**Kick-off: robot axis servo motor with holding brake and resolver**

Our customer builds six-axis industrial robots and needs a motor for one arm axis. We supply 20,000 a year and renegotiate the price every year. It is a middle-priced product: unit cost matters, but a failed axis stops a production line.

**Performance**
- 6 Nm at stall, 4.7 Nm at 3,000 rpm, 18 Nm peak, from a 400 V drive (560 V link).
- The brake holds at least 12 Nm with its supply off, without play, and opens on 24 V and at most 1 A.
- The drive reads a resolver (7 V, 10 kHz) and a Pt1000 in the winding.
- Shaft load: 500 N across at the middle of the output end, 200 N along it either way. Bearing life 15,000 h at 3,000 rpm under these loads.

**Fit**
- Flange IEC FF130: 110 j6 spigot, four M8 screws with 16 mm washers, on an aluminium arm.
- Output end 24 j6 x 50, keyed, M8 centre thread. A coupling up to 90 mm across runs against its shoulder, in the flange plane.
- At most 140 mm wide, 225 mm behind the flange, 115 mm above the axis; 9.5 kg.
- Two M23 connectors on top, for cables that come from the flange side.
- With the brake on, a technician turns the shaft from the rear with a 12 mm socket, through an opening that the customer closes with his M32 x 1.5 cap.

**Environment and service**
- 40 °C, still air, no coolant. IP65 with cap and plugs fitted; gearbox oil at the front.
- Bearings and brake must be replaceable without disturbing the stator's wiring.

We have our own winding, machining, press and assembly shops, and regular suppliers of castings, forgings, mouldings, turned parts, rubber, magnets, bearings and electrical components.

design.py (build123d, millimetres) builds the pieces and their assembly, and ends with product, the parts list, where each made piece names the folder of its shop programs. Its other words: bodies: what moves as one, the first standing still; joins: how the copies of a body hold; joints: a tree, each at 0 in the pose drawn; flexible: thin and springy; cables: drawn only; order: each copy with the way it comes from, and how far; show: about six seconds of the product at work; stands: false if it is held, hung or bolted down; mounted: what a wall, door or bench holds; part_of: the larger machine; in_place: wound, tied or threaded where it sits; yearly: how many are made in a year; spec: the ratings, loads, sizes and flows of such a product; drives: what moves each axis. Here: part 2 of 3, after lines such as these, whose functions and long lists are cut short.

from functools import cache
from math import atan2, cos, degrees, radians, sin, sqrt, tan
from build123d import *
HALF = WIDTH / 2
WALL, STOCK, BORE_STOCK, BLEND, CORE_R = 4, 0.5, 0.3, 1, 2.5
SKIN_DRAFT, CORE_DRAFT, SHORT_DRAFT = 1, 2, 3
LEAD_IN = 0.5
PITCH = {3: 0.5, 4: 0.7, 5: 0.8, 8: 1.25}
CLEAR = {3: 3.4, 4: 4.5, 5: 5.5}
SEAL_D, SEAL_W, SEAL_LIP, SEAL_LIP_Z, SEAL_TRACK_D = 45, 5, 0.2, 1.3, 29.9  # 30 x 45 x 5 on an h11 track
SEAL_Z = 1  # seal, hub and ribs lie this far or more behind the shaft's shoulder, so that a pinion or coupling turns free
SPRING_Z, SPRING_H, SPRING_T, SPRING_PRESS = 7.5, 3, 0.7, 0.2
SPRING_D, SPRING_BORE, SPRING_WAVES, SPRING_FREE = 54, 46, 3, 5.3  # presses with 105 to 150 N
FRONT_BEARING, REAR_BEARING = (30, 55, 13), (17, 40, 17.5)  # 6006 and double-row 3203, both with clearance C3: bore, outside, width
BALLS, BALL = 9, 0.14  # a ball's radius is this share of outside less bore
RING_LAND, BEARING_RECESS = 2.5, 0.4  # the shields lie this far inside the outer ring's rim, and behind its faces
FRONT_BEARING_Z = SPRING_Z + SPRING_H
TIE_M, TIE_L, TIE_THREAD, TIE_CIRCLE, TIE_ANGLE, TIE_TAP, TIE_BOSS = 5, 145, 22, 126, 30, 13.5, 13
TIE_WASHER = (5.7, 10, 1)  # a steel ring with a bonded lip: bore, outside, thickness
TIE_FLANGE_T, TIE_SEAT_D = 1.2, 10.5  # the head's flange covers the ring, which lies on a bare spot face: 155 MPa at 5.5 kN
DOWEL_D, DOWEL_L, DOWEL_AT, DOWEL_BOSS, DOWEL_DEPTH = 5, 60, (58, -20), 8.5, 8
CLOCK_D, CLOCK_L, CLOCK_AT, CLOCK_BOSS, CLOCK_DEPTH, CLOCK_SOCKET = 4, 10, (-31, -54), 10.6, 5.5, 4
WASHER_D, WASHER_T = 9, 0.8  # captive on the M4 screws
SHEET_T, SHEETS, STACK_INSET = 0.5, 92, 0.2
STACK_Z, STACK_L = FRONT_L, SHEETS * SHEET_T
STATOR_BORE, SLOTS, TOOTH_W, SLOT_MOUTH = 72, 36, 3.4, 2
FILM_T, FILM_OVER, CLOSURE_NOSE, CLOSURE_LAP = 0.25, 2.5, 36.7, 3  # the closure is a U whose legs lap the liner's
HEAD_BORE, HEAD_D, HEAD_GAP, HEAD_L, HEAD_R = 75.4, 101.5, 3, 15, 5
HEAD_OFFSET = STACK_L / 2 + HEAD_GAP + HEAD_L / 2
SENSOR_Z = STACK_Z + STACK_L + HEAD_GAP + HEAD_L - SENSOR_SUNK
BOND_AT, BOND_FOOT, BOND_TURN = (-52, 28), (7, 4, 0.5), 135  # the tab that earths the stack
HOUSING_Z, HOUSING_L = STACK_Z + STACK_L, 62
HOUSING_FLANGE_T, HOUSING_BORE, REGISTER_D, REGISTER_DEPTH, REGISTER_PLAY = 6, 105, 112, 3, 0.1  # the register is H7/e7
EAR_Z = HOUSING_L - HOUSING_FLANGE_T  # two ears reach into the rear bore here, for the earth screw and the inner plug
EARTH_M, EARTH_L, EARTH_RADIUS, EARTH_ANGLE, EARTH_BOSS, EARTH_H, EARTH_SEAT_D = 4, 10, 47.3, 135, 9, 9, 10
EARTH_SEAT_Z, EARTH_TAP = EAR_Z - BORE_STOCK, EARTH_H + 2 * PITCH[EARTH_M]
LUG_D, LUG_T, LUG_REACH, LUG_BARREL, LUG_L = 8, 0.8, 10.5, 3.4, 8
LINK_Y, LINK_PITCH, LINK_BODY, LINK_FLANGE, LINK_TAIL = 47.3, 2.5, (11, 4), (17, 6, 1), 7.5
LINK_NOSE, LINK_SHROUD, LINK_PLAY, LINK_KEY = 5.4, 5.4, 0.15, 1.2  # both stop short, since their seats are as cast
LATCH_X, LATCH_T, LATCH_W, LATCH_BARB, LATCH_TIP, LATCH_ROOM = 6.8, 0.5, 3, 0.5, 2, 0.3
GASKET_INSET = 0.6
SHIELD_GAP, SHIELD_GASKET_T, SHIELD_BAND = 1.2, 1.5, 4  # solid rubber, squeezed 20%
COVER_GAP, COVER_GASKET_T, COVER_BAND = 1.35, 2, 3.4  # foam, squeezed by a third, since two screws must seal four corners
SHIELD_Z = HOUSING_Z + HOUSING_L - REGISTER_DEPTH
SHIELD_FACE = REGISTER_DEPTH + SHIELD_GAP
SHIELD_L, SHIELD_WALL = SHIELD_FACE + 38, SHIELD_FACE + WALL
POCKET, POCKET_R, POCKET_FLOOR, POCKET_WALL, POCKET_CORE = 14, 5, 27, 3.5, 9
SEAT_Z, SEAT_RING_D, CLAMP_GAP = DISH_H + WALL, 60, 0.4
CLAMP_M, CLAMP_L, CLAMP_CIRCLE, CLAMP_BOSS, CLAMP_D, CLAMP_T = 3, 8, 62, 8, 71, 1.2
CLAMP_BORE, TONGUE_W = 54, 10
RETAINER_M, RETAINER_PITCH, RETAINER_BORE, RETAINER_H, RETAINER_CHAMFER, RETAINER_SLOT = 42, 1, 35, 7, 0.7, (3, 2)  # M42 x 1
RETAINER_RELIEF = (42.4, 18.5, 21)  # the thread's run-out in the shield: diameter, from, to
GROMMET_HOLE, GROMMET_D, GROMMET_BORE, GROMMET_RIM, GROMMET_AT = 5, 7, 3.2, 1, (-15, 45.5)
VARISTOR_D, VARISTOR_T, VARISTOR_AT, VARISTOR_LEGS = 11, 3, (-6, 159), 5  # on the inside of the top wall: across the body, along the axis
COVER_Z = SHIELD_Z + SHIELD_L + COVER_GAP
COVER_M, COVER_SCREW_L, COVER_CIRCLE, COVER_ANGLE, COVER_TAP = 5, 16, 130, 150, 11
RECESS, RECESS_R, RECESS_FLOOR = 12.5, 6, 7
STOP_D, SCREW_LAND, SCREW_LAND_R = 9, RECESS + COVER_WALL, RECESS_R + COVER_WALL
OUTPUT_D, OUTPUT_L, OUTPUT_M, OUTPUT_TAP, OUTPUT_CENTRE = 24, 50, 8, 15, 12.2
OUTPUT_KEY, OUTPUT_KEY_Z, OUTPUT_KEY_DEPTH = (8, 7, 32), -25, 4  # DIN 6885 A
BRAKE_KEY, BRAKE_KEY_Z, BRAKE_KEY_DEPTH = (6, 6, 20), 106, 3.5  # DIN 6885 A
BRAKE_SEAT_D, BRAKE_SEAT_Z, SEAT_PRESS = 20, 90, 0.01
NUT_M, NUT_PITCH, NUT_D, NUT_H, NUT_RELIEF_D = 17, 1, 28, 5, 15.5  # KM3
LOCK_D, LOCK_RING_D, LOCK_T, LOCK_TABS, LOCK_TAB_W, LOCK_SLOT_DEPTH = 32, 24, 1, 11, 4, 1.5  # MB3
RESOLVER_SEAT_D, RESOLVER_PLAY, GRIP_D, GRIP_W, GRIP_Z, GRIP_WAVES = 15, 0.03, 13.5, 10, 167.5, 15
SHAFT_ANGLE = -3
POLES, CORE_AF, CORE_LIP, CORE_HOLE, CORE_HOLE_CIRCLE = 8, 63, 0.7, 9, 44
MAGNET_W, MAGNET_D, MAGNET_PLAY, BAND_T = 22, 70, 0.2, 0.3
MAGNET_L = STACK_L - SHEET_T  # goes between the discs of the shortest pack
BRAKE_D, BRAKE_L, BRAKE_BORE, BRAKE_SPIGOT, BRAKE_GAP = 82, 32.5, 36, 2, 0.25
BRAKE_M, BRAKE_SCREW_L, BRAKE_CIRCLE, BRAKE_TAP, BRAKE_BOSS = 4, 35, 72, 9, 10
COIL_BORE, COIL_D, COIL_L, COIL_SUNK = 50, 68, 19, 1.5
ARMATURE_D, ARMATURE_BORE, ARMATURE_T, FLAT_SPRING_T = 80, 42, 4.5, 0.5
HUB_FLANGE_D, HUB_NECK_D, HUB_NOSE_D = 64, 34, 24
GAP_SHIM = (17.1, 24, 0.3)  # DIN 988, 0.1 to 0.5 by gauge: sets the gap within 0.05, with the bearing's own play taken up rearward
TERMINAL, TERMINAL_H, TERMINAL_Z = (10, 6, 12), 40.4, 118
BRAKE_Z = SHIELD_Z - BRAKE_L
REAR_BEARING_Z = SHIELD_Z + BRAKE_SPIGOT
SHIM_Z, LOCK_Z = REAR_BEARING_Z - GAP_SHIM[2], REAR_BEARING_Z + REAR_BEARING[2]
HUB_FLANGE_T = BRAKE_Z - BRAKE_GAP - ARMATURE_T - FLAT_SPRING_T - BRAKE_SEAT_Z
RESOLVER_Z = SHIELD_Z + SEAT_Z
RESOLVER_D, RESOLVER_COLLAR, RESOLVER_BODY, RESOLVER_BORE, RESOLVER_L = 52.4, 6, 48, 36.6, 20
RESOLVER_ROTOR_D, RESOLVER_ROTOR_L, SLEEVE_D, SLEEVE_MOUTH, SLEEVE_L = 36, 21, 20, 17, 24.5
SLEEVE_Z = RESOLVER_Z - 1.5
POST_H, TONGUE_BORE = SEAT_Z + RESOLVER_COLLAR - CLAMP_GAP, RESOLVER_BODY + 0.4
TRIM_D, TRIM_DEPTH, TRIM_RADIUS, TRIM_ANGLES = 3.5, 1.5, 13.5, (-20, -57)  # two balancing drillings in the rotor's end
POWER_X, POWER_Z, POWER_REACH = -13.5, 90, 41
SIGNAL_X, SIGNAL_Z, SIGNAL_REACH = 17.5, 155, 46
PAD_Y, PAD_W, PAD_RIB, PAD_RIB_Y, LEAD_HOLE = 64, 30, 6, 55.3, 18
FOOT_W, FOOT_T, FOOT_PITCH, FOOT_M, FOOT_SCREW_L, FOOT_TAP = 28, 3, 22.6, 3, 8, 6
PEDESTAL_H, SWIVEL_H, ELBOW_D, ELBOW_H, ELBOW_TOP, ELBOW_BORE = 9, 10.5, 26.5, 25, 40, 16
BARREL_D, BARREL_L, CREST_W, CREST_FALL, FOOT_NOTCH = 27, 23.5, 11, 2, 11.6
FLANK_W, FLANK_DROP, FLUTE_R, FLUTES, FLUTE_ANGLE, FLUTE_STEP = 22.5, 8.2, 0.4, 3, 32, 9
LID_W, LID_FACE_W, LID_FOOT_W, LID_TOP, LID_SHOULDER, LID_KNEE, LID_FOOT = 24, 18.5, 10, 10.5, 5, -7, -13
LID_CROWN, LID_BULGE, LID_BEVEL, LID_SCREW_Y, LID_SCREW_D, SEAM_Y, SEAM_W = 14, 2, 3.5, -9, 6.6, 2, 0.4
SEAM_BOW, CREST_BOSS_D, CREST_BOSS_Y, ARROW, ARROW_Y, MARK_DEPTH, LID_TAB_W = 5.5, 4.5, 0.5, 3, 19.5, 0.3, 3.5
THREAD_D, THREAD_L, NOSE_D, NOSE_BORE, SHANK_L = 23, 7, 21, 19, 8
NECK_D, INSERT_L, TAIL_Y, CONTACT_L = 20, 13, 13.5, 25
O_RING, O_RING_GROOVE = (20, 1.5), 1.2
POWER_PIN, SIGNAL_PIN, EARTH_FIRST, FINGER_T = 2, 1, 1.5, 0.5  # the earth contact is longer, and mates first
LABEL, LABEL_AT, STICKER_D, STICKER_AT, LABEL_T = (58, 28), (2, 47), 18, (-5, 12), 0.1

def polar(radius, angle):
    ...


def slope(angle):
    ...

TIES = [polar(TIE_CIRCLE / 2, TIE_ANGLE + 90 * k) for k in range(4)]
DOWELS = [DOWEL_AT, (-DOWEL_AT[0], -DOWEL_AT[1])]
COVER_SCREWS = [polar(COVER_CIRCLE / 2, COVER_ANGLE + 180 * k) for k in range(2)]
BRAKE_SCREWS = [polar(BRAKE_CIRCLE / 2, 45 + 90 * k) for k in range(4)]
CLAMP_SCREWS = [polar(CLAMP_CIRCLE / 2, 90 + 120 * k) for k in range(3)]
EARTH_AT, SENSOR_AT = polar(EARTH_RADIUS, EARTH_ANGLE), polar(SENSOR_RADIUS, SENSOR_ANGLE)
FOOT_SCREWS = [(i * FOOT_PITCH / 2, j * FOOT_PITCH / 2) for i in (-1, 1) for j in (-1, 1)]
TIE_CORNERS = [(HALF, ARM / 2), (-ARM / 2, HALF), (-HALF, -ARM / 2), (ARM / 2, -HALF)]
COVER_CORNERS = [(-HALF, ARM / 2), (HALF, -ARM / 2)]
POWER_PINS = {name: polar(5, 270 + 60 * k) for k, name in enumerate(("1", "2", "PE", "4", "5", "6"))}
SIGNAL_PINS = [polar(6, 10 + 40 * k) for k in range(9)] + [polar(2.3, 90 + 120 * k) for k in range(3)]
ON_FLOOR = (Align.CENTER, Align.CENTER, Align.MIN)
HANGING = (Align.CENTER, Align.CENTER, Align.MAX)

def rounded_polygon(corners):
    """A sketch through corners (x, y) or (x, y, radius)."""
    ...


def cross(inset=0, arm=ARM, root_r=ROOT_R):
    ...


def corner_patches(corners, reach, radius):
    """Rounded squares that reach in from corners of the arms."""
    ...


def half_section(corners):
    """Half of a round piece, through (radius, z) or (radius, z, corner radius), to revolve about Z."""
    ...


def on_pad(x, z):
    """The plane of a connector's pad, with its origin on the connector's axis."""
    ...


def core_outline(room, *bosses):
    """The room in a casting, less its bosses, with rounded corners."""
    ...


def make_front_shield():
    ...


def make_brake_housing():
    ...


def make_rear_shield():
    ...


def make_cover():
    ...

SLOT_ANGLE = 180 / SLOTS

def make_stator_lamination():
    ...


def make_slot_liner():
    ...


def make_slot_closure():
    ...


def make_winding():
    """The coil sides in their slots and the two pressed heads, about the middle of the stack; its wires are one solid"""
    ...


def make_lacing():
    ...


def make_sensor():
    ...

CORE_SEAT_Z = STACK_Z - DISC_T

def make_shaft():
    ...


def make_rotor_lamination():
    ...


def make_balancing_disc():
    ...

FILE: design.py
def make_magnet():
    with BuildPart() as magnet:
        with BuildSketch():
            with BuildLine():
                bed, edge, w = CORE_AF / 2, sqrt(MAGNET_D**2 - MAGNET_W**2) / 2, MAGNET_W / 2
                Polyline((edge, w), (bed, w), (bed, -w), (edge, -w))
                ThreePointArc((edge, -w), (MAGNET_D / 2, 0), (edge, w))
            make_face()
        extrude(amount=MAGNET_L)
    return magnet.part


def ring(bore, d, length, edge=0):
    with BuildPart() as part:
        with BuildSketch():
            Circle(d / 2)
            Circle(bore / 2, mode=Mode.SUBTRACT)
        extrude(amount=length)
        if edge:
            chamfer(part.edges().filter_by(GeomType.CIRCLE).group_by(SortBy.RADIUS)[-1], edge)
    return part.part


def make_rotor_band():
    return ring(MAGNET_D, MAGNET_D + 2 * BAND_T, STACK_L)


def make_key(width, height, length):
    with BuildPart() as key:
        with BuildSketch():
            SlotOverall(length, width)
        extrude(amount=height)
        chamfer(key.faces().sort_by(Axis.Z)[-1].edges(), 0.3)
    return key.part


# ---------------------------------------------------------------- Bearings and what holds them
def make_inner_ring(bore, d, width, rows=1):
    with BuildPart() as inner:
        add(ring(bore, bore + 0.32 * (d - bore), width))
        for k in range(rows):
            with Locations((0, 0, (k + 0.5) * width / rows)):
                Torus((bore + d) / 4, BALL * (d - bore) + 0.05, mode=Mode.SUBTRACT)
    return inner.part


def make_outer_ring(bore, d, width, rows=1):
    """Its two shields and the balls, which run in the inner ring's groove, are one solid with it"""
    with BuildPart() as outer:
        add(ring(d - 2 * RING_LAND, d, width, 0.3))
        with Locations((0, 0, BEARING_RECESS)):
            add(ring(bore + 0.34 * (d - bore), d - 2 * RING_LAND, width - 2 * BEARING_RECESS))
        for k in range(rows):
            with Locations((0, 0, (k + 0.5) * width / rows)), PolarLocations((bore + d) / 4, BALLS):
                Sphere(BALL * (d - bore))
    return outer.part


def make_wave_spring():
    """Presses on the floating bearing; it is drawn a little higher than its room, not at its free height"""
    swing, steps = (SPRING_H - SPRING_T) / 2 + SPRING_PRESS, 16 * SPRING_WAVES
    rims = [Edge.make_spline([Vector(*polar(d / 2, 360 * k / steps), swing * cos(radians(360 * SPRING_WAVES * k / steps))) for k in range(1, steps)]) for d in (SPRING_BORE, SPRING_D)]
    with BuildPart() as spring:
        add(Solid.extrude(Face.make_surface_from_curves(*rims), (0, 0, SPRING_T)))
    return spring.part


def make_shaft_seal():
    """Its open side and lip face the gearbox, whose oil it keeps out."""
    r, lip = SEAL_D / 2, SEAL_TRACK_D / 2 - SEAL_LIP
    with BuildPart() as seal:
        revolve(half_section([(lip + 1, SEAL_W), (r - LEAD_IN, SEAL_W), (r, SEAL_W - LEAD_IN), (r, 0), (r - 2, 0), (r - 2, SEAL_W - 1.5), (lip + 2.5, SEAL_W - 1.5),
                              (lip + 2.5, 0.3), (lip + 1, 0.3), (lip, SEAL_LIP_Z), (lip + 1, SEAL_W - 1.5)]), Axis.Z)
    return seal.part


def make_lock_nut():
    with BuildPart() as nut:
        add(ring(NUT_M, NUT_D, NUT_H, 1))
        with PolarLocations(NUT_D / 2, 4):
            Box(NUT_D - LOCK_RING_D, LOCK_TAB_W, NUT_H, align=ON_FLOOR, mode=Mode.SUBTRACT)
    return nut.part


def make_bearing_retainer():
    """A threaded ring with four slots for a tube spanner: it clamps the fixed bearing's outer ring against the brake's spigot."""
    with BuildPart() as retainer:
        add(ring(RETAINER_BORE, RETAINER_M, RETAINER_H, RETAINER_CHAMFER))
        with Locations((0, 0, RETAINER_H)), PolarLocations(0, 2, angular_range=180):
            Box(2 * RETAINER_M, *RETAINER_SLOT, align=HANGING, mode=Mode.SUBTRACT)
    return retainer.part


def make_tab_washer():
    """One tab lies in the shaft's slot; another is bent into the nut after tightening, and is drawn bent from the start"""
    with BuildPart() as washer:
        with BuildSketch():
            Circle(LOCK_RING_D / 2)
            with PolarLocations((LOCK_RING_D + LOCK_D) / 4 - 0.5, LOCK_TABS - 1, 360 / LOCK_TABS - 90, 360 - 360 / LOCK_TABS):
                Rectangle((LOCK_D - LOCK_RING_D) / 2 + 1, LOCK_TAB_W - 0.4)
            Circle(NUT_M / 2 + 0.1, mode=Mode.SUBTRACT)
            with Locations((0, NUT_M / 2 - LOCK_SLOT_DEPTH + 0.15)):
                Rectangle(LOCK_TAB_W - 0.2, 3, align=(Align.CENTER, Align.MIN))
        extrude(amount=LOCK_T)
        with Locations((0, -LOCK_RING_D / 2 - 0.1, 0)):
            Box(LOCK_TAB_W - 0.4, 1, LOCK_T, align=ON_FLOOR)
            Box(LOCK_TAB_W - 0.4, LOCK_T, NUT_H - 1, align=(Align.CENTER, Align.MAX, Align.MIN))
    return washer.part


# ---------------------------------------------------------------- Brake and resolver
def make_brake_body():
    with BuildPart() as body:
        add(ring(BRAKE_BORE, BRAKE_D, BRAKE_L, LEAD_IN))
        with Locations((0, 0, BRAKE_L)):
            add(ring(BRAKE_BORE, REAR_BEARING[1] - 0.05, BRAKE_SPIGOT, 0.3))
        add(ring(COIL_BORE, COIL_D, COIL_SUNK + COIL_L), mode=Mode.SUBTRACT)
        with Locations((GROMMET_AT[0], TERMINAL_H, TERMINAL_Z - BRAKE_Z)):
            Box(*TERMINAL, align=(Align.CENTER, Align.MAX, Align.CENTER))
        with Locations(*[(x, y, BRAKE_L) for x, y in BRAKE_SCREWS]):
            Cylinder(BRAKE_M / 2, BRAKE_TAP, align=HANGING, mode=Mode.SUBTRACT)
    return body.part


def make_brake_coil():
    return ring(COIL_BORE, COIL_D, COIL_L)


def make_brake_armature():
    """Hub, flat spring and armature plate, riveted together; the hub's nose bears through the shim on the bearing's inner ring."""
    bore, length = BRAKE_SEAT_D / 2, SHIM_Z - BRAKE_SEAT_Z
    with BuildPart() as armature:
        revolve(half_section([(bore + LEAD_IN, 0), (HUB_FLANGE_D / 2, 0), (HUB_FLANGE_D / 2, HUB_FLANGE_T), (HUB_NECK_D / 2, HUB_FLANGE_T), (HUB_NECK_D / 2, length - 3),
                              (HUB_NOSE_D / 2, length), (bore, length), (bore, LEAD_IN)]), Axis.Z)
        with Locations((0, 0, HUB_FLANGE_T)):
            add(ring(ARMATURE_BORE + 6, HUB_FLANGE_D - 2, FLAT_SPRING_T))
        with Locations((0, 0, HUB_FLANGE_T + FLAT_SPRING_T)):
            add(ring(ARMATURE_BORE, ARMATURE_D, ARMATURE_T))
        Box(BRAKE_KEY[0], bore + BRAKE_KEY[1] - BRAKE_KEY_DEPTH + 0.3, BRAKE_KEY_Z + BRAKE_KEY[2] / 2 + 2 - BRAKE_SEAT_Z, align=(Align.CENTER, Align.MIN, Align.MIN), mode=Mode.SUBTRACT)
    return armature.part


def make_varistor():
    with BuildPart() as varistor:
        Cylinder(VARISTOR_D / 2, VARISTOR_T, align=ON_FLOOR)
        fillet(varistor.edges().sort_by(Axis.Z)[-1], 1)
    return varistor.part


def make_resolver_stator():
    with BuildPart() as stator:
        add(ring(RESOLVER_BORE, RESOLVER_D - RESOLVER_PLAY, RESOLVER_COLLAR, 0.3))
        add(ring(RESOLVER_BORE, RESOLVER_BODY, RESOLVER_L, 0.3))
    return stator.part


def make_resolver_rotor():
    with BuildPart() as rotor:
        add(ring(RESOLVER_SEAT_D, SLEEVE_D, SLEEVE_L, 0.3))
        with Locations((0, 0, RESOLVER_Z - SLEEVE_Z)):
            add(ring(RESOLVER_SEAT_D, RESOLVER_ROTOR_D, RESOLVER_ROTOR_L, 0.3))
        with Locations((0, 0, SLEEVE_L)):
            Cylinder(SLEEVE_MOUTH / 2, 2, align=HANGING, mode=Mode.SUBTRACT)
        with Locations(*[(*polar(TRIM_RADIUS, angle), RESOLVER_Z - SLEEVE_Z + RESOLVER_ROTOR_L) for angle in TRIM_ANGLES]):
            Cylinder(TRIM_D / 2, TRIM_DEPTH, align=HANGING, mode=Mode.SUBTRACT)
    return rotor.part


def make_tolerance_ring():
    with BuildPart() as grip:
        with BuildSketch():
            Circle(GRIP_D / 2 + 0.25)
            with PolarLocations(RESOLVER_SEAT_D / 2 - 0.7, GRIP_WAVES):
                Circle(0.7 + RESOLVER_PLAY)
            Circle(GRIP_D / 2, mode=Mode.SUBTRACT)
            with Locations((-GRIP_D / 2, 0)):
                Rectangle(3, 1, mode=Mode.SUBTRACT)
        extrude(amount=GRIP_W - 0.2)
    return grip.part


def clamp_opening():
    with BuildSketch() as sketch:
        Circle(CLAMP_BORE / 2)
        with PolarLocations(TONGUE_BORE / 2, len(CLAMP_SCREWS), -90):
            Rectangle(CLAMP_D, TONGUE_W, align=(Align.MIN, Align.CENTER), mode=Mode.SUBTRACT)
        fillet([corner for corner in sketch.vertices() if abs(Vector(corner).length - TONGUE_BORE / 2) < 1], 0.8)
        fillet([corner for corner in sketch.vertices() if abs(Vector(corner).length - CLAMP_BORE / 2) < 0.01 and abs(corner.Y) > 0.01], 0.8)
    return sketch.sketch


def make_resolver_clamp():
    """A spring ring that only touches the resolver's collar with three tongues, midway between its screws.
    These draw it down by CLAMP_GAP onto its posts, which gives 290 N at 560 MPa. It is drawn flat"""
    with BuildPart() as clamp:
        with BuildSketch():
            Circle(CLAMP_D / 2)
            add(clamp_opening(), mode=Mode.SUBTRACT)
            with Locations(*CLAMP_SCREWS):
                Circle(CLEAR[CLAMP_M] / 2, mode=Mode.SUBTRACT)
        extrude(amount=CLAMP_T)
    return clamp.part


# ---------------------------------------------------------------- Gaskets and labels
def make_shield_gasket():
    """It is stuck on the rear shield, whose lip centres it at the roots of the four channels."""
    with BuildPart() as gasket:
        with BuildSketch():
            add(cross(GASKET_INSET))
            add(cross(GASKET_INSET + SHIELD_BAND), mode=Mode.SUBTRACT)
        extrude(amount=SHIELD_GASKET_T)
    return gasket.part


def make_cover_gasket():
    """One closed band, stuck on the cover round its four tabs; it runs inside the tie bolts' pockets and the cover's screws."""
    with BuildPart() as gasket:
        with BuildSketch():
            add(cross(GASKET_INSET))
            add(corner_patches(TIE_CORNERS, POCKET, POCKET_R), mode=Mode.SUBTRACT)
            add(corner_patches(COVER_CORNERS, RECESS, RECESS_R), mode=Mode.SUBTRACT)
            lands = corner_patches(TIE_CORNERS, POCKET + POCKET_WALL, POCKET_R + POCKET_WALL), corner_patches(COVER_CORNERS, SCREW_LAND, SCREW_LAND_R)
            add(core_outline(cross(GASKET_INSET + COVER_BAND), *lands), mode=Mode.SUBTRACT)
        extrude(amount=COVER_GASKET_T)
    return gasket.part


def make_rating_label():
    with BuildPart() as label:
        with BuildSketch():
            RectangleRounded(*LABEL, 1)
        extrude(amount=LABEL_T)
    return label.part


def make_sticker():
    with BuildPart() as sticker:
        Cylinder(STICKER_D / 2, LABEL_T, align=ON_FLOOR)
    return sticker.part


# ---------------------------------------------------------------- Connectors: they stand on z = 0 with the mouth toward +Y
def along_barrel(y):
    return Plane((0, y, ELBOW_H), x_dir=(-1, 0, 0), z_dir=(0, 1, 0))


@cache
def make_connector_elbow():
    r, top, crest, flank = ELBOW_D / 2, ELBOW_TOP - ELBOW_H, CREST_W / 2, FLANK_W / 2
    with BuildPart() as hood:
        with BuildSketch(along_barrel(-r - 1)):
            Circle(BARREL_D / 2)
            with Locations(*[polar(BARREL_D / 2 + 0.1, 90 + side * (90 - FLUTE_ANGLE - k * FLUTE_STEP)) for side in (-1, 1) for k in range(FLUTES)]):
                Circle(FLUTE_R, mode=Mode.SUBTRACT)
        extrude(amount=BARREL_L + r + 1)
        with BuildSketch(along_barrel(-r - 1)):
            Polygon((-flank, top - FLANK_DROP), (flank, top - FLANK_DROP), (crest, top), (-crest, top), align=None)
        fall = Vector(0, BARREL_L + r + 2, -CREST_FALL)
        extrude(amount=fall.length, dir=fall.normalized())
        with BuildSketch():
            Circle(r)
            Polygon((-r, 0), (r, 0), (r + 1, BARREL_L / 4), (r + 1, BARREL_L), (-r - 1, BARREL_L), (-r - 1, BARREL_L / 4), align=None)
        extrude(amount=2 * ELBOW_TOP, mode=Mode.INTERSECT)
        # the crest has a straight and a bowed seam with a round boss between them, and an arrow by which the plug is lined up
        with BuildSketch(Plane((0, -r - 1, ELBOW_TOP - MARK_DEPTH), x_dir=(1, 0, 0), z_dir=(0, CREST_FALL, fall.Y))):
            with Locations((0, r + 1 + SEAM_Y)):
                Ellipse(CREST_W * 0.7, SEAM_BOW)
                Ellipse(CREST_W * 0.7 - SEAM_W, SEAM_BOW - SEAM_W, mode=Mode.SUBTRACT)
                Rectangle(BARREL_D, BARREL_D, align=(Align.CENTER, Align.MIN), mode=Mode.SUBTRACT)
                Rectangle(BARREL_D, SEAM_W)
            with Locations((0, r + 1 + CREST_BOSS_Y)):
                Circle(CREST_BOSS_D / 2 + SEAM_W)
                Circle(CREST_BOSS_D / 2, mode=Mode.SUBTRACT)
            with Locations((0, r + 1 + ARROW_Y)):
                RegularPolygon(ARROW / sqrt(3), 3, rotation=90)
        extrude(amount=1, mode=Mode.SUBTRACT)
    with BuildPart() as lid:
        wide, face, foot = LID_W / 2, LID_FACE_W / 2, LID_FOOT_W / 2
        with BuildSketch(along_barrel(0)):
            with BuildLine():
                Polyline((-wide, LID_SHOULDER), (-wide, LID_KNEE), (-foot, LID_FOOT), (foot, LID_FOOT), (wide, LID_KNEE), (wide, LID_SHOULDER))
                ThreePointArc((wide, LID_SHOULDER), (0, LID_TOP), (-wide, LID_SHOULDER))
            make_face()
        extrude(amount=-LID_CROWN - 1)
        with BuildSketch():
            with BuildLine():
                edge, side = LID_BULGE - LID_CROWN, LID_BULGE + LID_BEVEL - LID_CROWN
                Polyline((-face, edge), (-wide, side), (-wide, 0), (wide, 0), (wide, side), (face, edge))
                ThreePointArc((face, edge), (0, -LID_CROWN), (-face, edge))
            make_face()
        extrude(amount=ELBOW_TOP, mode=Mode.INTERSECT)
    with BuildPart() as elbow:
        add(lid.part)
        with Locations((0, 0, SWIVEL_H)):
            Cylinder(r, ELBOW_H - SWIVEL_H, align=ON_FLOOR)
            Cylinder(r - 0.8, SWIVEL_H - PEDESTAL_H, align=HANGING)
        # the lid's tab bridges the swivel's groove
        with Locations((0, 0.3 - LID_CROWN, PEDESTAL_H + 0.1)):
            Box(LID_TAB_W, LID_BEVEL, ELBOW_H + LID_FOOT - PEDESTAL_H + 1, align=(Align.CENTER, Align.MIN, Align.MIN))
        add(hood.part)
        # socket of the screw that holds the lid
        with Locations((0, LID_SCREW_Y, ELBOW_TOP)):
            Cone(LID_SCREW_D / 4, LID_SCREW_D / 2, 1.2, align=HANGING, mode=Mode.SUBTRACT)
            Cylinder(LID_SCREW_D / 4, 3, align=HANGING, mode=Mode.SUBTRACT)
        # neck that swivels in the foot, and the way for the leads
        with Locations((0, 0, PEDESTAL_H)):
            Cylinder(NECK_D / 2, PEDESTAL_H - FOOT_T, align=HANGING)
        Cylinder(ELBOW_BORE / 2, ELBOW_H, align=ON_FLOOR, mode=Mode.SUBTRACT)
        with Locations(along_barrel(-ELBOW_BORE / 2 - 0.2)):
            Cylinder(ELBOW_BORE / 2 + 1, 2 * BARREL_L, align=ON_FLOOR, mode=Mode.SUBTRACT)
        with Locations(along_barrel(BARREL_L - SHANK_L)):
            Cylinder(NOSE_D / 2, SHANK_L, align=ON_FLOOR, mode=Mode.SUBTRACT)
    return elbow.part


@cache
def make_connector_foot():
    with BuildPart() as foot:
        with BuildSketch():
            RectangleRounded(FOOT_W, FOOT_W, 2.5)
        extrude(amount=FOOT_T)
        extrude(foot.faces().sort_by(Axis.Z)[-1], amount=PEDESTAL_H - FOOT_T, taper=6)
        with BuildSketch(Plane.XY.offset(FOOT_T)):
            with GridLocations(FOOT_W, FOOT_W, 2, 2):
                RectangleRounded(FOOT_NOTCH, FOOT_NOTCH, 3)
        extrude(amount=PEDESTAL_H, mode=Mode.SUBTRACT)
        with Locations(*FOOT_SCREWS):
            Cylinder(CLEAR[FOOT_M] / 2, FOOT_T, align=ON_FLOOR, mode=Mode.SUBTRACT)
        # pilot, O-ring groove and the seat of the elbow's neck
        Cylinder(LEAD_HOLE / 2 - 0.1, 1.5, align=HANGING)
        add(ring(O_RING[0] - 0.2, O_RING[0] + 2.7 * O_RING[1], O_RING_GROOVE), mode=Mode.SUBTRACT)
        Cylinder(ELBOW_BORE / 2, 2 * PEDESTAL_H, mode=Mode.SUBTRACT)
        with Locations((0, 0, FOOT_T)):
            Cylinder(NECK_D / 2, PEDESTAL_H, align=ON_FLOOR, mode=Mode.SUBTRACT)
    return foot.part


def make_connector_sleeve(reach):
    """The plated mouth, along Z from its shank, with its M23 x 1 thread and the key for the plug."""
    length = reach - BARREL_L + SHANK_L
    with BuildPart() as sleeve:
        add(ring(NOSE_BORE, NOSE_D, length, 0.4))
        with Locations((0, 0, SHANK_L)):
            add(ring(NOSE_BORE, THREAD_D, THREAD_L, 0.5))
        with Locations((0, NOSE_BORE / 2, INSERT_L)):
            Box(2, 1.6, length - INSERT_L - 2, align=ON_FLOOR)
    return sleeve.part


def make_connector_insert(pins, d):
    with BuildPart() as insert:
        with BuildSketch():
            Circle(NOSE_BORE / 2)
            with Locations(*pins):
                Circle(d / 2, mode=Mode.SUBTRACT)
        extrude(amount=INSERT_L)
    return insert.part


def make_contact(d, length=CONTACT_L):
    with BuildPart() as contact:
        Cylinder(d / 2, length, align=ON_FLOOR)
        chamfer(contact.edges().sort_by(Axis.Z)[-1], d / 4)
    return contact.part


def make_earth_contact():
    """A finger behind the insert bonds it to the connector's shell."""
    pin = Vector(POWER_PINS["PE"])
    with BuildPart() as contact:
        add(make_contact(POWER_PIN, CONTACT_L + EARTH_FIRST))
        with BuildSketch(Plane.XY.offset(1)):
            Rectangle(ELBOW_BORE, POWER_PIN - FINGER_T, align=(Align.MIN, Align.CENTER), rotation=degrees(atan2(pin.Y, pin.X)))
            with Locations(-pin):
                Circle(ELBOW_BORE / 2 + 1, mode=Mode.INTERSECT)
        extrude(amount=FINGER_T)
    return contact.part


def link_nose(play=0):
    """The inner plug's section; one corner is cut off as its key."""
    x, y = LINK_BODY[0] / 2 + play, LINK_BODY[1] / 2 + play
    return rounded_polygon([(-x, -y), (x, -y), (x, y - LINK_KEY), (x - LINK_KEY, y), (-x, y)])


def link_shell():
    """What plug and socket share: a flange on z = 0, and under it the crimp contacts' chambers between two latches."""
    root, hook = LATCH_X - LATCH_T, -WALL - LATCH_ROOM
    with BuildPart() as shell:
        with BuildSketch():
            RectangleRounded(*LINK_FLANGE[:2], 1)
        extrude(amount=LINK_FLANGE[2])
        Box(*LINK_BODY, LINK_TAIL, align=HANGING)
        with BuildSketch(Plane.XZ):
            Polygon((root, 0), (root, hook - LATCH_TIP), (LATCH_X - 0.2, hook - LATCH_TIP), (LATCH_X + LATCH_BARB, hook), (LATCH_X, hook), (LATCH_X, 0), align=None)
            mirror(about=Plane.YZ)
        extrude(amount=LATCH_W / 2, both=True)
    return shell.part


def make_inner_plug():
    """Its four contacts are not drawn"""
    with BuildPart() as plug:
        add(link_shell())
        extrude(link_nose(), amount=LINK_NOSE)
        chamfer(plug.faces().sort_by(Axis.Z)[-1].edges(), LEAD_IN)
    return plug.part


def make_inner_socket():
    """It floats in its window, and its funnel finds the plug. Its four contacts are not drawn"""
    with BuildPart() as socket:
        add(link_shell())
        Box(*[size + 2 for size in LINK_BODY], LINK_SHROUD, align=ON_FLOOR)
        with BuildSketch(Plane.XY.offset(LINK_FLANGE[2])):
            add(link_nose(LINK_PLAY))
            mirror(about=Plane.YZ, mode=Mode.REPLACE)
        extrude(amount=LINK_SHROUD, dir=(0, 0, 1), mode=Mode.SUBTRACT)
        chamfer(socket.faces().sort_by(Axis.Z)[-1].inner_wires()[0].edges(), LEAD_IN)
    return socket.part


def make_o_ring():
    with BuildPart() as o_ring:
        Torus(sum(O_RING) / 2, O_RING[1] / 2)
    return o_ring.part


# ---------------------------------------------------------------- Small parts
def make_cap_screw(size, length):
    """ISO 4762."""
    head, key = {3: (5.5, 2.5), 4: (7, 3), 5: (8.5, 4)}[size]
    with BuildPart() as screw:
        Cylinder(head / 2, size, align=ON_FLOOR)
        chamfer(screw.edges().sort_by(Axis.Z)[-1], size / 10)
        Cylinder(size / 2, length, align=HANGING)
        chamfer(screw.edges().sort_by(Axis.Z)[0], size * 0.12)
        with BuildSketch(Plane.XY.offset(size)):
            RegularPolygon(key / 2, 6, major_radius=False)
        extrude(amount=-0.55 * size, mode=Mode.SUBTRACT)
    return screw.part


def make_washer_screw(size, length):
    """A socket head screw with its captive washer, whose underside lies on z = 0."""
    with BuildPart() as screw:
        Cylinder(WASHER_D / 2, WASHER_T, align=ON_FLOOR)
        with Locations((0, 0, WASHER_T)):
            add(make_cap_screw(size, length))
    return screw.part


def make_tie_bolt():
    with BuildPart() as bolt:
        add(make_cap_screw(TIE_M, TIE_L))
        Cylinder(TIE_WASHER[1] / 2, TIE_FLANGE_T, align=ON_FLOOR)
    return bolt.part


def make_six_lobe_screw(size, length):
    """ISO 14580."""
    head, high, socket = {3: (5.5, 2.4, 2.8), 5: (8.5, 3.7, 4.5)}[size]
    with BuildPart() as screw:
        Cylinder(head / 2, high, align=ON_FLOOR)
        fillet(screw.edges().sort_by(Axis.Z)[-1], size / 8)
        Cylinder(size / 2, length, align=HANGING)
        chamfer(screw.edges().sort_by(Axis.Z)[0], size * 0.12)
        with BuildSketch(Plane.XY.offset(high)):
            Circle(socket / 2)
            with PolarLocations(0.55 * socket, 6):
                Circle(0.19 * socket, mode=Mode.SUBTRACT)
        extrude(amount=-high / 2, mode=Mode.SUBTRACT)
    return screw.part


def make_dowel(d, length):
    with BuildPart() as dowel:
        Cylinder(d / 2, length, align=ON_FLOOR)
        chamfer(dowel.edges().filter_by(GeomType.CIRCLE), d / 10)
    return dowel.part


def make_earth_lug():
    """A ring terminal whose barrel is bent square to the ring."""
    with BuildPart() as lug:
        with BuildSketch():
            Circle(LUG_D / 2)
            Rectangle(LUG_REACH, LUG_BARREL - 1, align=(Align.MIN, Align.CENTER))
            Circle(EARTH_M / 2 + 0.15, mode=Mode.SUBTRACT)
        extrude(amount=LUG_T)
        with Locations((LUG_REACH, 0, 0)):
            Cylinder(LUG_BARREL / 2, LUG_L, align=ON_FLOOR)
    return lug.part


def make_earth_tab():
    """A crimp barrel that stands on a foot for spot welding."""
    with BuildPart() as tab:
        with Locations((-LUG_BARREL / 2 - 0.3, 0)):
            Box(*BOND_FOOT, align=(Align.MIN, Align.CENTER, Align.MIN))
        Cylinder(LUG_BARREL / 2, LUG_L, align=ON_FLOOR)
    return tab.part


def make_grommet():
    bore, waist, r = GROMMET_BORE / 2, GROMMET_HOLE / 2, GROMMET_D / 2
    with BuildPart() as grommet:
        revolve(half_section([(bore, -GROMMET_RIM), (r - 0.6, -GROMMET_RIM), (r, 0), (waist, 0), (waist, WALL), (r, WALL), (r, WALL + GROMMET_RIM), (bore, WALL + GROMMET_RIM)]), Axis.Z)
    return grommet.part


# ---------------------------------------------------------------- Places
MOTOR = Pos(0, 0, HALF) * Rot(90, 0, 0)

ROTOR = MOTOR * Rot(0, 0, SHAFT_ANGLE)
FLIP, EARTH_COLOUR = Rot(180, 0, 0), "#9acd32"
POWER, SIGNAL = MOTOR * on_pad(POWER_X, POWER_Z).location, MOTOR * on_pad(SIGNAL_X, SIGNAL_Z).location
SLEEVE_SEAT, CONTACT_SEAT = along_barrel(BARREL_L - SHANK_L).location, along_barrel(TAIL_Y).location
TIE_Z = SHIELD_Z + POCKET_FLOOR + TIE_WASHER[2]
EARTH_Z, PLUG_Z, SOCKET_Z = HOUSING_Z + EARTH_SEAT_Z, HOUSING_Z + EAR_Z, SHIELD_Z + SHIELD_FACE
LUGS = [(EARTH_Z + LUG_T, EARTH_ANGLE - 90), (EARTH_Z + 2 * LUG_T, EARTH_ANGLE + 90)]  # the connector's, then the stack's: top face, direction
VARISTOR_Y = HALF - WALL - (SHIELD_Z + SHIELD_L + STOCK - VARISTOR_AT[1]) * slope(CORE_DRAFT)


def fixed(z, at=(0, 0), turn=0):
    return MOTOR * Pos(*at, z) * Rot(0, 0, turn)


def turning(z, turn=0):
    return ROTOR * Pos(0, 0, z) * Rot(0, 0, turn)


def in_keyway(d, z, depth):
    return ROTOR * Plane((0, d / 2 - depth, z), x_dir=(0, 0, 1), z_dir=(0, 1, 0)).location


def in_slot(k, z):
    return fixed(z, turn=SLOT_ANGLE * (2 * k + 1))


def spot(x, y, z):
    """A point of the motor in the product's frame."""
    return [x, -z, y + HALF]


def lead(d, colour, *corners):
    """A lead along straight runs through corners of the motor, with bends of 3.6 diameters' radius."""
    points = [Vector(spot(*corner)) for corner in corners]
    ways = [(b - a).normalized() for a, b in zip(points, points[1:])]
    through = [(points[0], ways[0])]
    for point, before, after in zip(points[1:], ways, ways[1:]):
        run = 3.6 * d * slope(before.get_angle(after) / 2)
        through += [(point - before * run, before), (point + after * run, after)]
    through.append((points[-1], ways[-1]))
    return {"d": d, "finish": f"{colour} plastic", "through": [["frame", [round(v, 2) for v in p], [round(v, 3) for v in w]] for p, w in through]}


def up_to(x, z, pin, y):
    """The last corners of a lead: from the height y up through a connector's foot, and forward into its contact."""
    across, up = x - pin[0], PAD_Y + ELBOW_H + pin[1]
    return (across, y, z + pin[1]), (across, up, z + pin[1]), (across, up, z - TAIL_Y)


def phase_lead(pin, colour):
    x = POWER_X - pin[0]
    return lead(2, colour, *up_to(POWER_X, POWER_Z, pin, sqrt((HEAD_D / 2) ** 2 - x * x)))


def down_from_power(d, colour, pin, *corners):
    """A lead through the corners, then forward under the housing's top wall and up into a power contact."""
    high = HOUSING_BORE / 2
    return lead(d, colour, *corners, (POWER_X - pin[0], high, POWER_Z + 14), *up_to(POWER_X, POWER_Z, pin, high))


def lug_mouth(z, turn):
    return (*(a + b for a, b in zip(EARTH_AT, polar(LUG_REACH, turn))), z - LUG_L)


def earth_lead(pin):
    x, y, z = lug_mouth(*LUGS[0])
    return down_from_power(2, EARTH_COLOUR, pin, (x, y, z), (x, y, z - 5))


def bond_lead():
    x, y, z = lug_mouth(*LUGS[1])
    return lead(2, EARTH_COLOUR, (*BOND_AT, HOUSING_Z + LUG_L), (*BOND_AT, z - 24), (x, y, z - 7), (x, y, z))


def brake_feed(pole, pin, colour):
    z = PLUG_Z - LINK_TAIL
    return down_from_power(1.4, colour, pin, (pole, LINK_Y, z), (pole, LINK_Y, z - 6))


def brake_lead(side, pole, colour):
    """From the coil through the grommet, and in a loop into the back of the socket."""
    x, y, tail = GROMMET_AT[0] - 0.75 * side, GROMMET_AT[1], SOCKET_Z + LINK_TAIL
    loop = tail + 8 + side
    return lead(1.4, colour, (x, TERMINAL_H, TERMINAL_Z), (x, y, TERMINAL_Z), (x, y, loop), (pole, LINK_Y, loop), (pole, LINK_Y, tail))


def varistor_leg(side, pole):
    x, y, tail = VARISTOR_AT[0] + side * VARISTOR_LEGS / 2, VARISTOR_Y - VARISTOR_T / 2, SOCKET_Z + LINK_TAIL
    z = VARISTOR_AT[1] - sqrt(VARISTOR_D**2 - VARISTOR_LEGS**2) / 2
    return lead(0.6, "grey", (x, y, z), (x, y, z - 2), (pole, LINK_Y + 1, tail + 2), (pole, LINK_Y + 1, tail))


def resolver_lead(k, pin, colour):
    x, y = polar((RESOLVER_BORE + RESOLVER_BODY) / 4, 80 - 6 * k)
    back, high = RESOLVER_Z + RESOLVER_L + 4.5, 40 + k % 3 * 1.5
    return lead(1, colour, (x, y, RESOLVER_Z + RESOLVER_L), (x, y, back), (SIGNAL_X - pin[0], high, back), *up_to(SIGNAL_X, SIGNAL_Z, pin, high))


def sensor_lead(side, pole, colour):
    """From the winding head, bowed out toward the wall, into the back of the plug."""
    x, y, tail, high = SENSOR_AT[0] + 0.55 * side, SENSOR_AT[1], PLUG_Z - LINK_TAIL, HOUSING_BORE / 2
    return lead(1, colour, (x, y, SENSOR_Z), (x, y, SENSOR_Z + 3), (x, high, SENSOR_Z + 9), (pole, high, tail - 11), (pole, LINK_Y, tail - 4), (pole, LINK_Y, tail))


def sensor_feed(pole, pin, colour):
    return lead(1, colour, (pole, LINK_Y, SOCKET_Z + LINK_TAIL), (pole, LINK_Y, SIGNAL_Z + pin[1]), *up_to(SIGNAL_X, SIGNAL_Z, pin, LINK_Y))


if __name__ == "__main__":
    stator_sheet, rotor_sheet, liner, closure = make_stator_lamination(), make_rotor_lamination(), make_slot_liner(), make_slot_closure()
    disc, magnet, lacing, o_ring = make_balancing_disc(), make_magnet(), make_lacing(), make_o_ring()
    tie_bolt, tie_washer, dowel = make_tie_bolt(), ring(*TIE_WASHER), make_dowel(DOWEL_D, DOWEL_L)
    brake_screw, clamp_screw = make_washer_screw(BRAKE_M, BRAKE_SCREW_L), make_cap_screw(CLAMP_M, CLAMP_L)
    cover_screw, foot_screw = make_six_lobe_screw(COVER_M, COVER_SCREW_L), make_six_lobe_screw(FOOT_M, FOOT_SCREW_L)
    power_contact, signal_contact, lug = make_contact(POWER_PIN), make_contact(SIGNAL_PIN), make_earth_lug()
    stack_middle = STACK_Z + STACK_L / 2
    assembly = Compound(children=[
        fixed(0) * make_front_shield(),  # Front shield-1
        fixed(HOUSING_Z) * make_brake_housing(),  # Brake housing-1
        fixed(SHIELD_Z) * make_rear_shield(),  # Rear shield-1
        fixed(COVER_Z) * make_cover(),  # Cover-1
        *[fixed(STACK_Z + k * SHEET_T) * stator_sheet for k in range(SHEETS)],  # Stator lamination
        *[fixed(stack_middle - DOWEL_L / 2, at) * dowel for at in DOWELS],  # Stack dowel
        *[in_slot(k, STACK_Z - FILM_OVER) * liner for k in range(SLOTS)],  # Slot liner
        *[in_slot(k, STACK_Z - FILM_OVER) * closure for k in range(SLOTS)],  # Slot closure
        fixed(stack_middle) * make_winding(),  # Winding-1
        *[fixed(stack_middle + side * HEAD_OFFSET) * lacing for side in (-1, 1)],  # Lacing
        fixed(SENSOR_Z, SENSOR_AT) * make_sensor(),  # Temperature sensor-1
        fixed(HOUSING_Z, BOND_AT, BOND_TURN) * make_earth_tab(),  # Earth tab-1
        turning(0) * make_shaft(),  # Shaft-1
        *[turning(STACK_Z + k * SHEET_T) * rotor_sheet for k in range(SHEETS)],  # Rotor lamination
        *[turning(z) * disc for z in (CORE_SEAT_Z, STACK_Z + STACK_L)],  # Balancing disc
        *[turning(stack_middle - MAGNET_L / 2, k * 360 / POLES) * magnet for k in range(POLES)],  # Magnet
        turning(STACK_Z) * make_rotor_band(),  # Rotor band-1
        in_keyway(OUTPUT_D, OUTPUT_KEY_Z, OUTPUT_KEY_DEPTH) * make_key(*OUTPUT_KEY),  # Output key-1
        in_keyway(BRAKE_SEAT_D, BRAKE_KEY_Z, BRAKE_KEY_DEPTH) * make_key(*BRAKE_KEY),  # Brake key-1
        fixed(SEAL_Z) * make_shaft_seal(),  # Shaft seal-1
        fixed(SPRING_Z + (SPRING_H - SPRING_T) / 2) * make_wave_spring(),  # Wave spring-1
        turning(FRONT_BEARING_Z) * make_inner_ring(*FRONT_BEARING),  # Front bearing inner ring-1
        fixed(FRONT_BEARING_Z) * make_outer_ring(*FRONT_BEARING),  # Front bearing outer ring-1
        turning(REAR_BEARING_Z) * make_inner_ring(*REAR_BEARING, rows=2),  # Rear bearing inner ring-1
        fixed(REAR_BEARING_Z) * make_outer_ring(*REAR_BEARING, rows=2),  # Rear bearing outer ring-1
        fixed(LOCK_Z) * make_bearing_retainer(),  # Bearing retainer-1
        turning(SHIM_Z) * ring(*GAP_SHIM),  # Gap shim-1
        turning(LOCK_Z) * make_tab_washer(),  # Tab washer-1
        turning(LOCK_Z + LOCK_T) * make_lock_nut(),  # Lock nut-1
        fixed(BRAKE_Z) * make_brake_body(),  # Brake body-1
        fixed(BRAKE_Z + COIL_SUNK) * make_brake_coil(),  # Brake coil-1
        turning(BRAKE_SEAT_Z) * make_brake_armature(),  # Brake armature-1
        MOTOR * Pos(VARISTOR_AT[0], VARISTOR_Y, VARISTOR_AT[1]) * Rot(90 - CORE_DRAFT, 0, 0) * make_varistor(),  # Varistor-1
        *[fixed(SHIELD_Z + SEAT_Z, at) * brake_screw for at in BRAKE_SCREWS],  # Brake screw
        fixed(RESOLVER_Z) * make_resolver_stator(),  # Resolver stator-1
        turning(SLEEVE_Z) * make_resolver_rotor(),  # Resolver rotor-1
        turning(GRIP_Z + 0.1) * make_tolerance_ring(),  # Tolerance ring-1
        fixed(RESOLVER_Z + RESOLVER_COLLAR) * make_resolver_clamp(),  # Resolver clamp-1
        *[fixed(RESOLVER_Z + RESOLVER_COLLAR + CLAMP_T, at) * clamp_screw for at in CLAMP_SCREWS],  # Clamp screw
        fixed(SHIELD_Z + SHIELD_FACE, GROMMET_AT) * make_grommet(),  # Grommet-1
        fixed(PLUG_Z, (0, LINK_Y)) * make_inner_plug(),  # Inner plug-1
        fixed(SOCKET_Z, (0, LINK_Y), 180) * FLIP * make_inner_socket(),  # Inner socket-1
        fixed(HOUSING_Z + HOUSING_L - CLOCK_SOCKET, CLOCK_AT) * make_dowel(CLOCK_D, CLOCK_L),  # Shield dowel-1
        fixed(SHIELD_Z + SHIELD_FACE - SHIELD_GASKET_T) * make_shield_gasket(),  # Shield gasket-1
        fixed(COVER_Z - COVER_GASKET_T) * make_cover_gasket(),  # Cover gasket-1
        *[fixed(TIE_Z - TIE_WASHER[2], at) * tie_washer for at in TIES],  # Sealing washer
        *[fixed(TIE_Z, at) * tie_bolt for at in TIES],  # Tie bolt
        *[fixed(COVER_Z + RECESS_FLOOR, at) * cover_screw for at in COVER_SCREWS],  # Cover screw
        *[fixed(z, EARTH_AT, turn) * FLIP * lug for z, turn in LUGS],  # Earth lug
        fixed(EARTH_Z + 2 * LUG_T, EARTH_AT) * make_washer_screw(EARTH_M, EARTH_L),  # Earth screw-1
        POWER * make_connector_foot(),  # Power connector foot-1
        POWER * make_connector_elbow(),  # Power connector elbow-1
        POWER * SLEEVE_SEAT * make_connector_sleeve(POWER_REACH),  # Power connector sleeve-1
        POWER * SLEEVE_SEAT * make_connector_insert(POWER_PINS.values(), POWER_PIN),  # Power connector insert-1
        *[POWER * CONTACT_SEAT * Pos(*pin) * power_contact for name, pin in POWER_PINS.items() if name != "PE"],  # Power contact
        POWER * CONTACT_SEAT * Pos(*POWER_PINS["PE"]) * make_earth_contact(),  # Earth contact-1
        SIGNAL * make_connector_foot(),  # Signal connector foot-1
        SIGNAL * make_connector_elbow(),  # Signal connector elbow-1
        SIGNAL * SLEEVE_SEAT * make_connector_sleeve(SIGNAL_REACH),  # Signal connector sleeve-1
        SIGNAL * SLEEVE_SEAT * make_connector_insert(SIGNAL_PINS, SIGNAL_PIN),  # Signal connector insert-1
        *[SIGNAL * CONTACT_SEAT * Pos(*pin) * signal_contact for pin in SIGNAL_PINS],  # Signal contact
        *[place * Pos(0, 0, O_RING_GROOVE / 2) * o_ring for place in (POWER, SIGNAL)],  # O-ring
        *[place * Pos(*at, FOOT_T) * foot_screw for place in (POWER, SIGNAL) for at in FOOT_SCREWS],  # Connector screw
        MOTOR * Pos(LABEL_AT[0], HALF - STACK_INSET, LABEL_AT[1]) * Rot(-90, 0, 0) * make_rating_label(),  # Rating label-1
        MOTOR * Pos(STICKER_AT[0], HALF - (STICKER_AT[1] + STOCK) * slope(SKIN_DRAFT), STICKER_AT[1]) * Rot(SKIN_DRAFT - 90, 0, 0) * make_sticker(),  # Sticker-1
    ])


def copies(piece, count):
    return [f"{piece}-{k + 1}" for k in range(count)]


def one_by_one(names, way, travel):
    return [{"put": [name], "from": way, "travel": travel} for name in names]


def connector(number, foot, unit):
    """The leads come out through the foot with their contacts crimped on, and click into the insert through the elbow's open lid.
    The elbow latches into its foot after the screws are tight; the latch and the swivel's seal are not drawn"""
    screws = copies("Connector screw", number * len(FOOT_SCREWS))[-len(FOOT_SCREWS):]
    return [{"put": names, "from": ABOVE, "travel": 20} for names in ([f"O-ring-{number}"], [foot], screws, unit)]


def radial(angle):
    x, z = polar(1, angle + SHAFT_ANGLE)
    return [x, 0, z]


def thread(male, d, pitch, start, end):
    return {"male": male, "d": d, "pitch": pitch, "from": list(start), "to": list(end)}


REAR, FRONT, ABOVE = [0, -1, 0], [0, 1, 0], [0, 0, 1]
STATOR_SHEETS, ROTOR_SHEETS = copies("Stator lamination", SHEETS), copies("Rotor lamination", SHEETS)
LINERS, CLOSURES, MAGNETS = copies("Slot liner", SLOTS), copies("Slot closure", SLOTS), copies("Magnet", POLES)
POWER_UNIT = ["Power connector elbow-1", "Power connector sleeve-1", "Power connector insert-1", *copies("Power contact", len(POWER_PINS) - 1), "Earth contact-1"]
SIGNAL_UNIT = ["Signal connector elbow-1", "Signal connector sleeve-1", "Signal connector insert-1", *copies("Signal contact", len(SIGNAL_PINS))]
BLACK = "#232325 paint"
BRAKE = "permanent-magnet holding brake 15 Nm, 24 V 18 W, 82 x 32.5"
RESOLVER = "frameless resolver size 21, 7 V 10 kHz, ratio 0.5"
FRONT_BALL_BEARING = "deep-groove ball bearing 6006-2Z/C3, 30 x 55 x 13"
REAR_BALL_BEARING = "double-row angular-contact ball bearing 3203-2Z/C3, 17 x 40 x 17.5"
POWER_SOCKET = "M23 angled rotatable power connector, 5 + PE, 630 V 28 A"
SIGNAL_SOCKET = "M23 angled rotatable signal connector, 12 contacts, 160 V 7 A"

product = {
    "name": "Robot axis servo motor with holding brake and resolver",
    "yearly": 20000,
    "part_of": "six-axis industrial robot",
    "stands": False,
    "mounted": ["Front shield-1"],
    "pieces": {
        "Front shield": {"folder": "front_shield", "material": "aluminium A380", "finish": BLACK},
        "Brake housing": {"folder": "brake_housing", "material": "aluminium A380", "finish": BLACK},
        "Rear shield": {"folder": "rear_shield", "material": "aluminium A380", "finish": BLACK,
                        "threads": [thread(False, RETAINER_M, RETAINER_PITCH, (0, 0, SEAT_Z), (0, 0, RETAINER_RELIEF[2]))]},
        "Cover": {"folder": "cover", "material": "aluminium A380", "finish": BLACK},
        "Stator lamination": {"folder": "stator_lamination", "material": "electrical steel M400-50A", "finish": BLACK},
        "Rotor lamination": {"folder": "rotor_lamination", "material": "electrical steel M400-50A", "finish": "steel"},
        "Balancing disc": {"folder": "balancing_disc", "material": "stainless steel 304", "finish": "stainless steel"},
        "Shaft": {"folder": "shaft", "material": "alloy steel 42CrMo4", "finish": "steel"},
        "Resolver clamp": {"folder": "resolver_clamp", "material": "stainless spring steel 301", "finish": "stainless steel"},
        "Bearing retainer": {"folder": "bearing_retainer", "material": "free-cutting steel 11SMnPb30", "finish": "blackened steel",
                             "threads": [thread(True, RETAINER_M, RETAINER_PITCH, (0, 0, 0), (0, 0, RETAINER_H))]},
        "Slot liner": {"folder": "slot_liner", "material": "PET", "finish": "#efe6c8 plastic"},
        "Slot closure": {"folder": "slot_closure", "material": "PET", "finish": "#efe6c8 plastic"},
        "Shield gasket": {"folder": "shield_gasket", "material": "rubber FKM", "finish": "black rubber"},
        "Cover gasket": {"folder": "cover_gasket", "material": "foam", "finish": "black rubber"},
        "Rating label": {"folder": "rating_label", "material": "PET", "finish": "#c9cacc plastic"},
        "Sticker": {"folder": "sticker", "material": "PET", "finish": "#a8706c plastic"},
        # only the wire is bought: the maker winds it, with paper between the phases, and impregnates it
        "Winding": {"bought": "enamelled copper wire 0.85, class F, wound as a three-phase motor winding 400 V 4.5 A", "material": "copper", "finish": "copper", "grams": 680},
        "Lacing": {"bought": "polyester lacing cord 1.5", "material": "cord", "finish": "#e8dcae plastic", "grams": 2},
        "Temperature sensor": {"bought": "Pt1000 winding temperature sensor, sleeved", "material": "ceramic", "finish": "#3c6fc0 plastic", "grams": 0.2},
        "Magnet": {"bought": f"NdFeB N38UH loaf magnet {MAGNET_L} x {MAGNET_W} x 3.5", "material": "NdFeB", "finish": "nickel", "grams": 22},
        "Rotor band": {"bought": "glass-fibre banding tape with epoxy", "material": "glass fibre", "finish": "#b9b27a plastic", "grams": 6},
        "Front bearing inner ring": {"bought": FRONT_BALL_BEARING, "material": "bearing steel 100Cr6", "finish": "steel", "grams": 36},
        "Front bearing outer ring": {"bought": FRONT_BALL_BEARING, "material": "bearing steel 100Cr6", "finish": "steel", "grams": 84},
        "Rear bearing inner ring": {"bought": REAR_BALL_BEARING, "material": "bearing steel 100Cr6", "finish": "steel", "grams": 26},
        "Rear bearing outer ring": {"bought": REAR_BALL_BEARING, "material": "bearing steel 100Cr6", "finish": "steel", "grams": 70},
        "Wave spring": {"bought": f"bearing preload wave spring {SPRING_D} x {SPRING_BORE} x {SPRING_T}, free height {SPRING_FREE}", "material": "spring steel", "finish": "blackened steel", "grams": 3.4, "flexible": True},
        "Gap shim": {"bought": "shim ring DIN 988 17 x 24 x 0.3", "material": "steel", "finish": "steel", "grams": 0.5},
        "Tab washer": {"bought": "tab washer MB3", "material": "steel", "finish": "steel", "grams": 3},
        "Lock nut": {"bought": "bearing lock nut KM3, M17 x 1", "material": "steel", "finish": "steel", "grams": 13, "threads": [thread(False, NUT_M, NUT_PITCH, (0, 0, 0), (0, 0, NUT_H))]},
        "Shaft seal": {"bought": "radial shaft seal 30 x 45 x 5 FKM", "material": "rubber FKM", "finish": "#6b3d2a rubber", "grams": 7},
        "Output key": {"bought": "parallel key DIN 6885 A 8 x 7 x 32", "material": "steel C45", "finish": "steel", "grams": 13},
        "Brake key": {"bought": "parallel key DIN 6885 A 6 x 6 x 20", "material": "steel C45", "finish": "steel", "grams": 5},
        "Brake body": {"bought": BRAKE, "material": "steel", "finish": "zinc steel", "grams": 540,
                       "threads": [thread(False, BRAKE_M, PITCH[BRAKE_M], (*at, BRAKE_L), (*at, BRAKE_L - BRAKE_TAP)) for at in BRAKE_SCREWS]},
        "Brake coil": {"bought": BRAKE, "material": "copper", "finish": "copper", "grams": 130},
        "Brake armature": {"bought": BRAKE, "material": "steel", "finish": "blackened steel", "grams": 360},
        "Varistor": {"bought": "disc varistor S10K30, 38 V DC, 125 C type", "material": "ceramic", "finish": "#2456b0 plastic", "grams": 1},
        "Resolver stator": {"bought": RESOLVER, "material": "steel", "finish": "blackened steel", "grams": 130},
        "Resolver rotor": {"bought": RESOLVER, "material": "steel", "finish": "steel", "grams": 110},
        "Tolerance ring": {"bought": "tolerance ring BN 15 x 10", "material": "spring steel", "finish": "stainless steel", "grams": 1, "flexible": True},
        "Grommet": {"bought": "cable grommet for a 5 mm hole", "material": "silicone", "finish": "black rubber", "grams": 0.2},
        "Earth lug": {"bought": "crimp ring terminal M4, 1.5 mm2", "material": "copper", "finish": "tin", "grams": 1},
        "Earth tab": {"bought": "steel weld tab with crimp barrel, 1.5 mm2", "material": "steel DC01", "finish": "steel", "grams": 0.6},
        "Inner plug": {"bought": "keyed blind-mate panel plug, 4 crimp contacts at 2.5 mm, 250 V 3 A, 150 C", "material": "PA6-GF30 V0", "finish": "#e6e0cc plastic", "grams": 1},
        "Inner socket": {"bought": "keyed blind-mate panel socket, 4 crimp contacts at 2.5 mm, 250 V 3 A, 150 C", "material": "PA6-GF30 V0", "finish": "#e6e0cc plastic", "grams": 1},
        "Power connector foot": {"bought": POWER_SOCKET, "material": "zinc", "finish": BLACK, "grams": 20},
        "Power connector elbow": {"bought": POWER_SOCKET, "material": "zinc", "finish": BLACK, "grams": 65},
        "Power connector sleeve": {"bought": POWER_SOCKET, "material": "brass", "finish": "nickel", "grams": 16},
        "Power connector insert": {"bought": POWER_SOCKET, "material": "PA6-GF30 V0", "finish": "black plastic", "grams": 5},
        "Power contact": {"bought": POWER_SOCKET, "material": "brass", "finish": "gold", "grams": 0.7},
        "Earth contact": {"bought": POWER_SOCKET, "material": "brass", "finish": "gold", "grams": 0.8},
        "Signal connector foot": {"bought": SIGNAL_SOCKET, "material": "zinc", "finish": BLACK, "grams": 20},
        "Signal connector elbow": {"bought": SIGNAL_SOCKET, "material": "zinc", "finish": BLACK, "grams": 65},
        "Signal connector sleeve": {"bought": SIGNAL_SOCKET, "material": "brass", "finish": "nickel", "grams": 19},
        "Signal connector insert": {"bought": SIGNAL_SOCKET, "material": "PA6-GF30 V0", "finish": "black plastic", "grams": 5},
        "Signal contact": {"bought": SIGNAL_SOCKET, "material": "brass", "finish": "gold", "grams": 0.2},
        "O-ring": {"bought": "ORING 20x1.5"},
        # the bearing retainer and every screw but the earth screw come with a locking patch to DIN 267-27, which the names leave out
        "Tie bolt": {"bought": f"long flanged socket head tie bolt M{TIE_M} x {TIE_L}, class 10.9", "material": "steel", "finish": "blackened steel", "grams": 25,
                     "threads": [thread(True, TIE_M, PITCH[TIE_M], (0, 0, TIE_THREAD - TIE_L), (0, 0, -TIE_L))]},
        "Sealing washer": {"bought": "bonded sealing washer 5.7 x 10 x 1, plated steel with FKM lip", "material": "steel", "finish": BLACK, "grams": 0.4},
        "Stack dowel": {"bought": f"ISO2338 {DOWEL_D}x{DOWEL_L}"},
        "Shield dowel": {"bought": f"ISO2338 {CLOCK_D}x{CLOCK_L}"},
        "Brake screw": {"bought": f"socket head screw with captive washer ISO 10644 M{BRAKE_M} x {BRAKE_SCREW_L}", "material": "steel", "finish": "blackened steel", "grams": 4.5,
                        "threads": [thread(True, BRAKE_M, PITCH[BRAKE_M], (0, 0, 0), (0, 0, WASHER_T - BRAKE_SCREW_L))]},
        "Clamp screw": {"bought": f"ISO4762 M{CLAMP_M}x{CLAMP_L}"},
        "Earth screw": {"bought": f"socket head screw with captive conical spring washer DIN 6900-5 M{EARTH_M} x {EARTH_L}", "material": "steel", "finish": "zinc steel", "grams": 2,
                        "threads": [thread(True, EARTH_M, PITCH[EARTH_M], (0, 0, 0), (0, 0, WASHER_T - EARTH_L))]},
        "Cover screw": {"bought": f"six-lobe cheese head screw ISO 14580 M{COVER_M} x {COVER_SCREW_L}", "material": "steel", "finish": "#2e2e30 paint", "grams": 3.6,
                        "threads": [thread(True, COVER_M, PITCH[COVER_M], (0, 0, 0), (0, 0, -COVER_SCREW_L))]},
        "Connector screw": {"bought": f"six-lobe cheese head screw ISO 14580 M{FOOT_M} x {FOOT_SCREW_L}", "material": "steel", "finish": BLACK, "grams": 0.8,
                            "threads": [thread(True, FOOT_M, PITCH[FOOT_M], (0, 0, 0), (0, 0, -FOOT_SCREW_L))]},
    },
    "bodies": {
        "frame": ["Front shield-1"],
        "rotor": ["Shaft-1", *ROTOR_SHEETS, *copies("Balancing disc", 2), *MAGNETS, "Rotor band-1", "Output key-1", "Brake key-1", "Front bearing inner ring-1",
                  "Rear bearing inner ring-1", "Gap shim-1", "Tab washer-1", "Lock nut-1", "Brake armature-1", "Resolver rotor-1", "Tolerance ring-1"],
    },
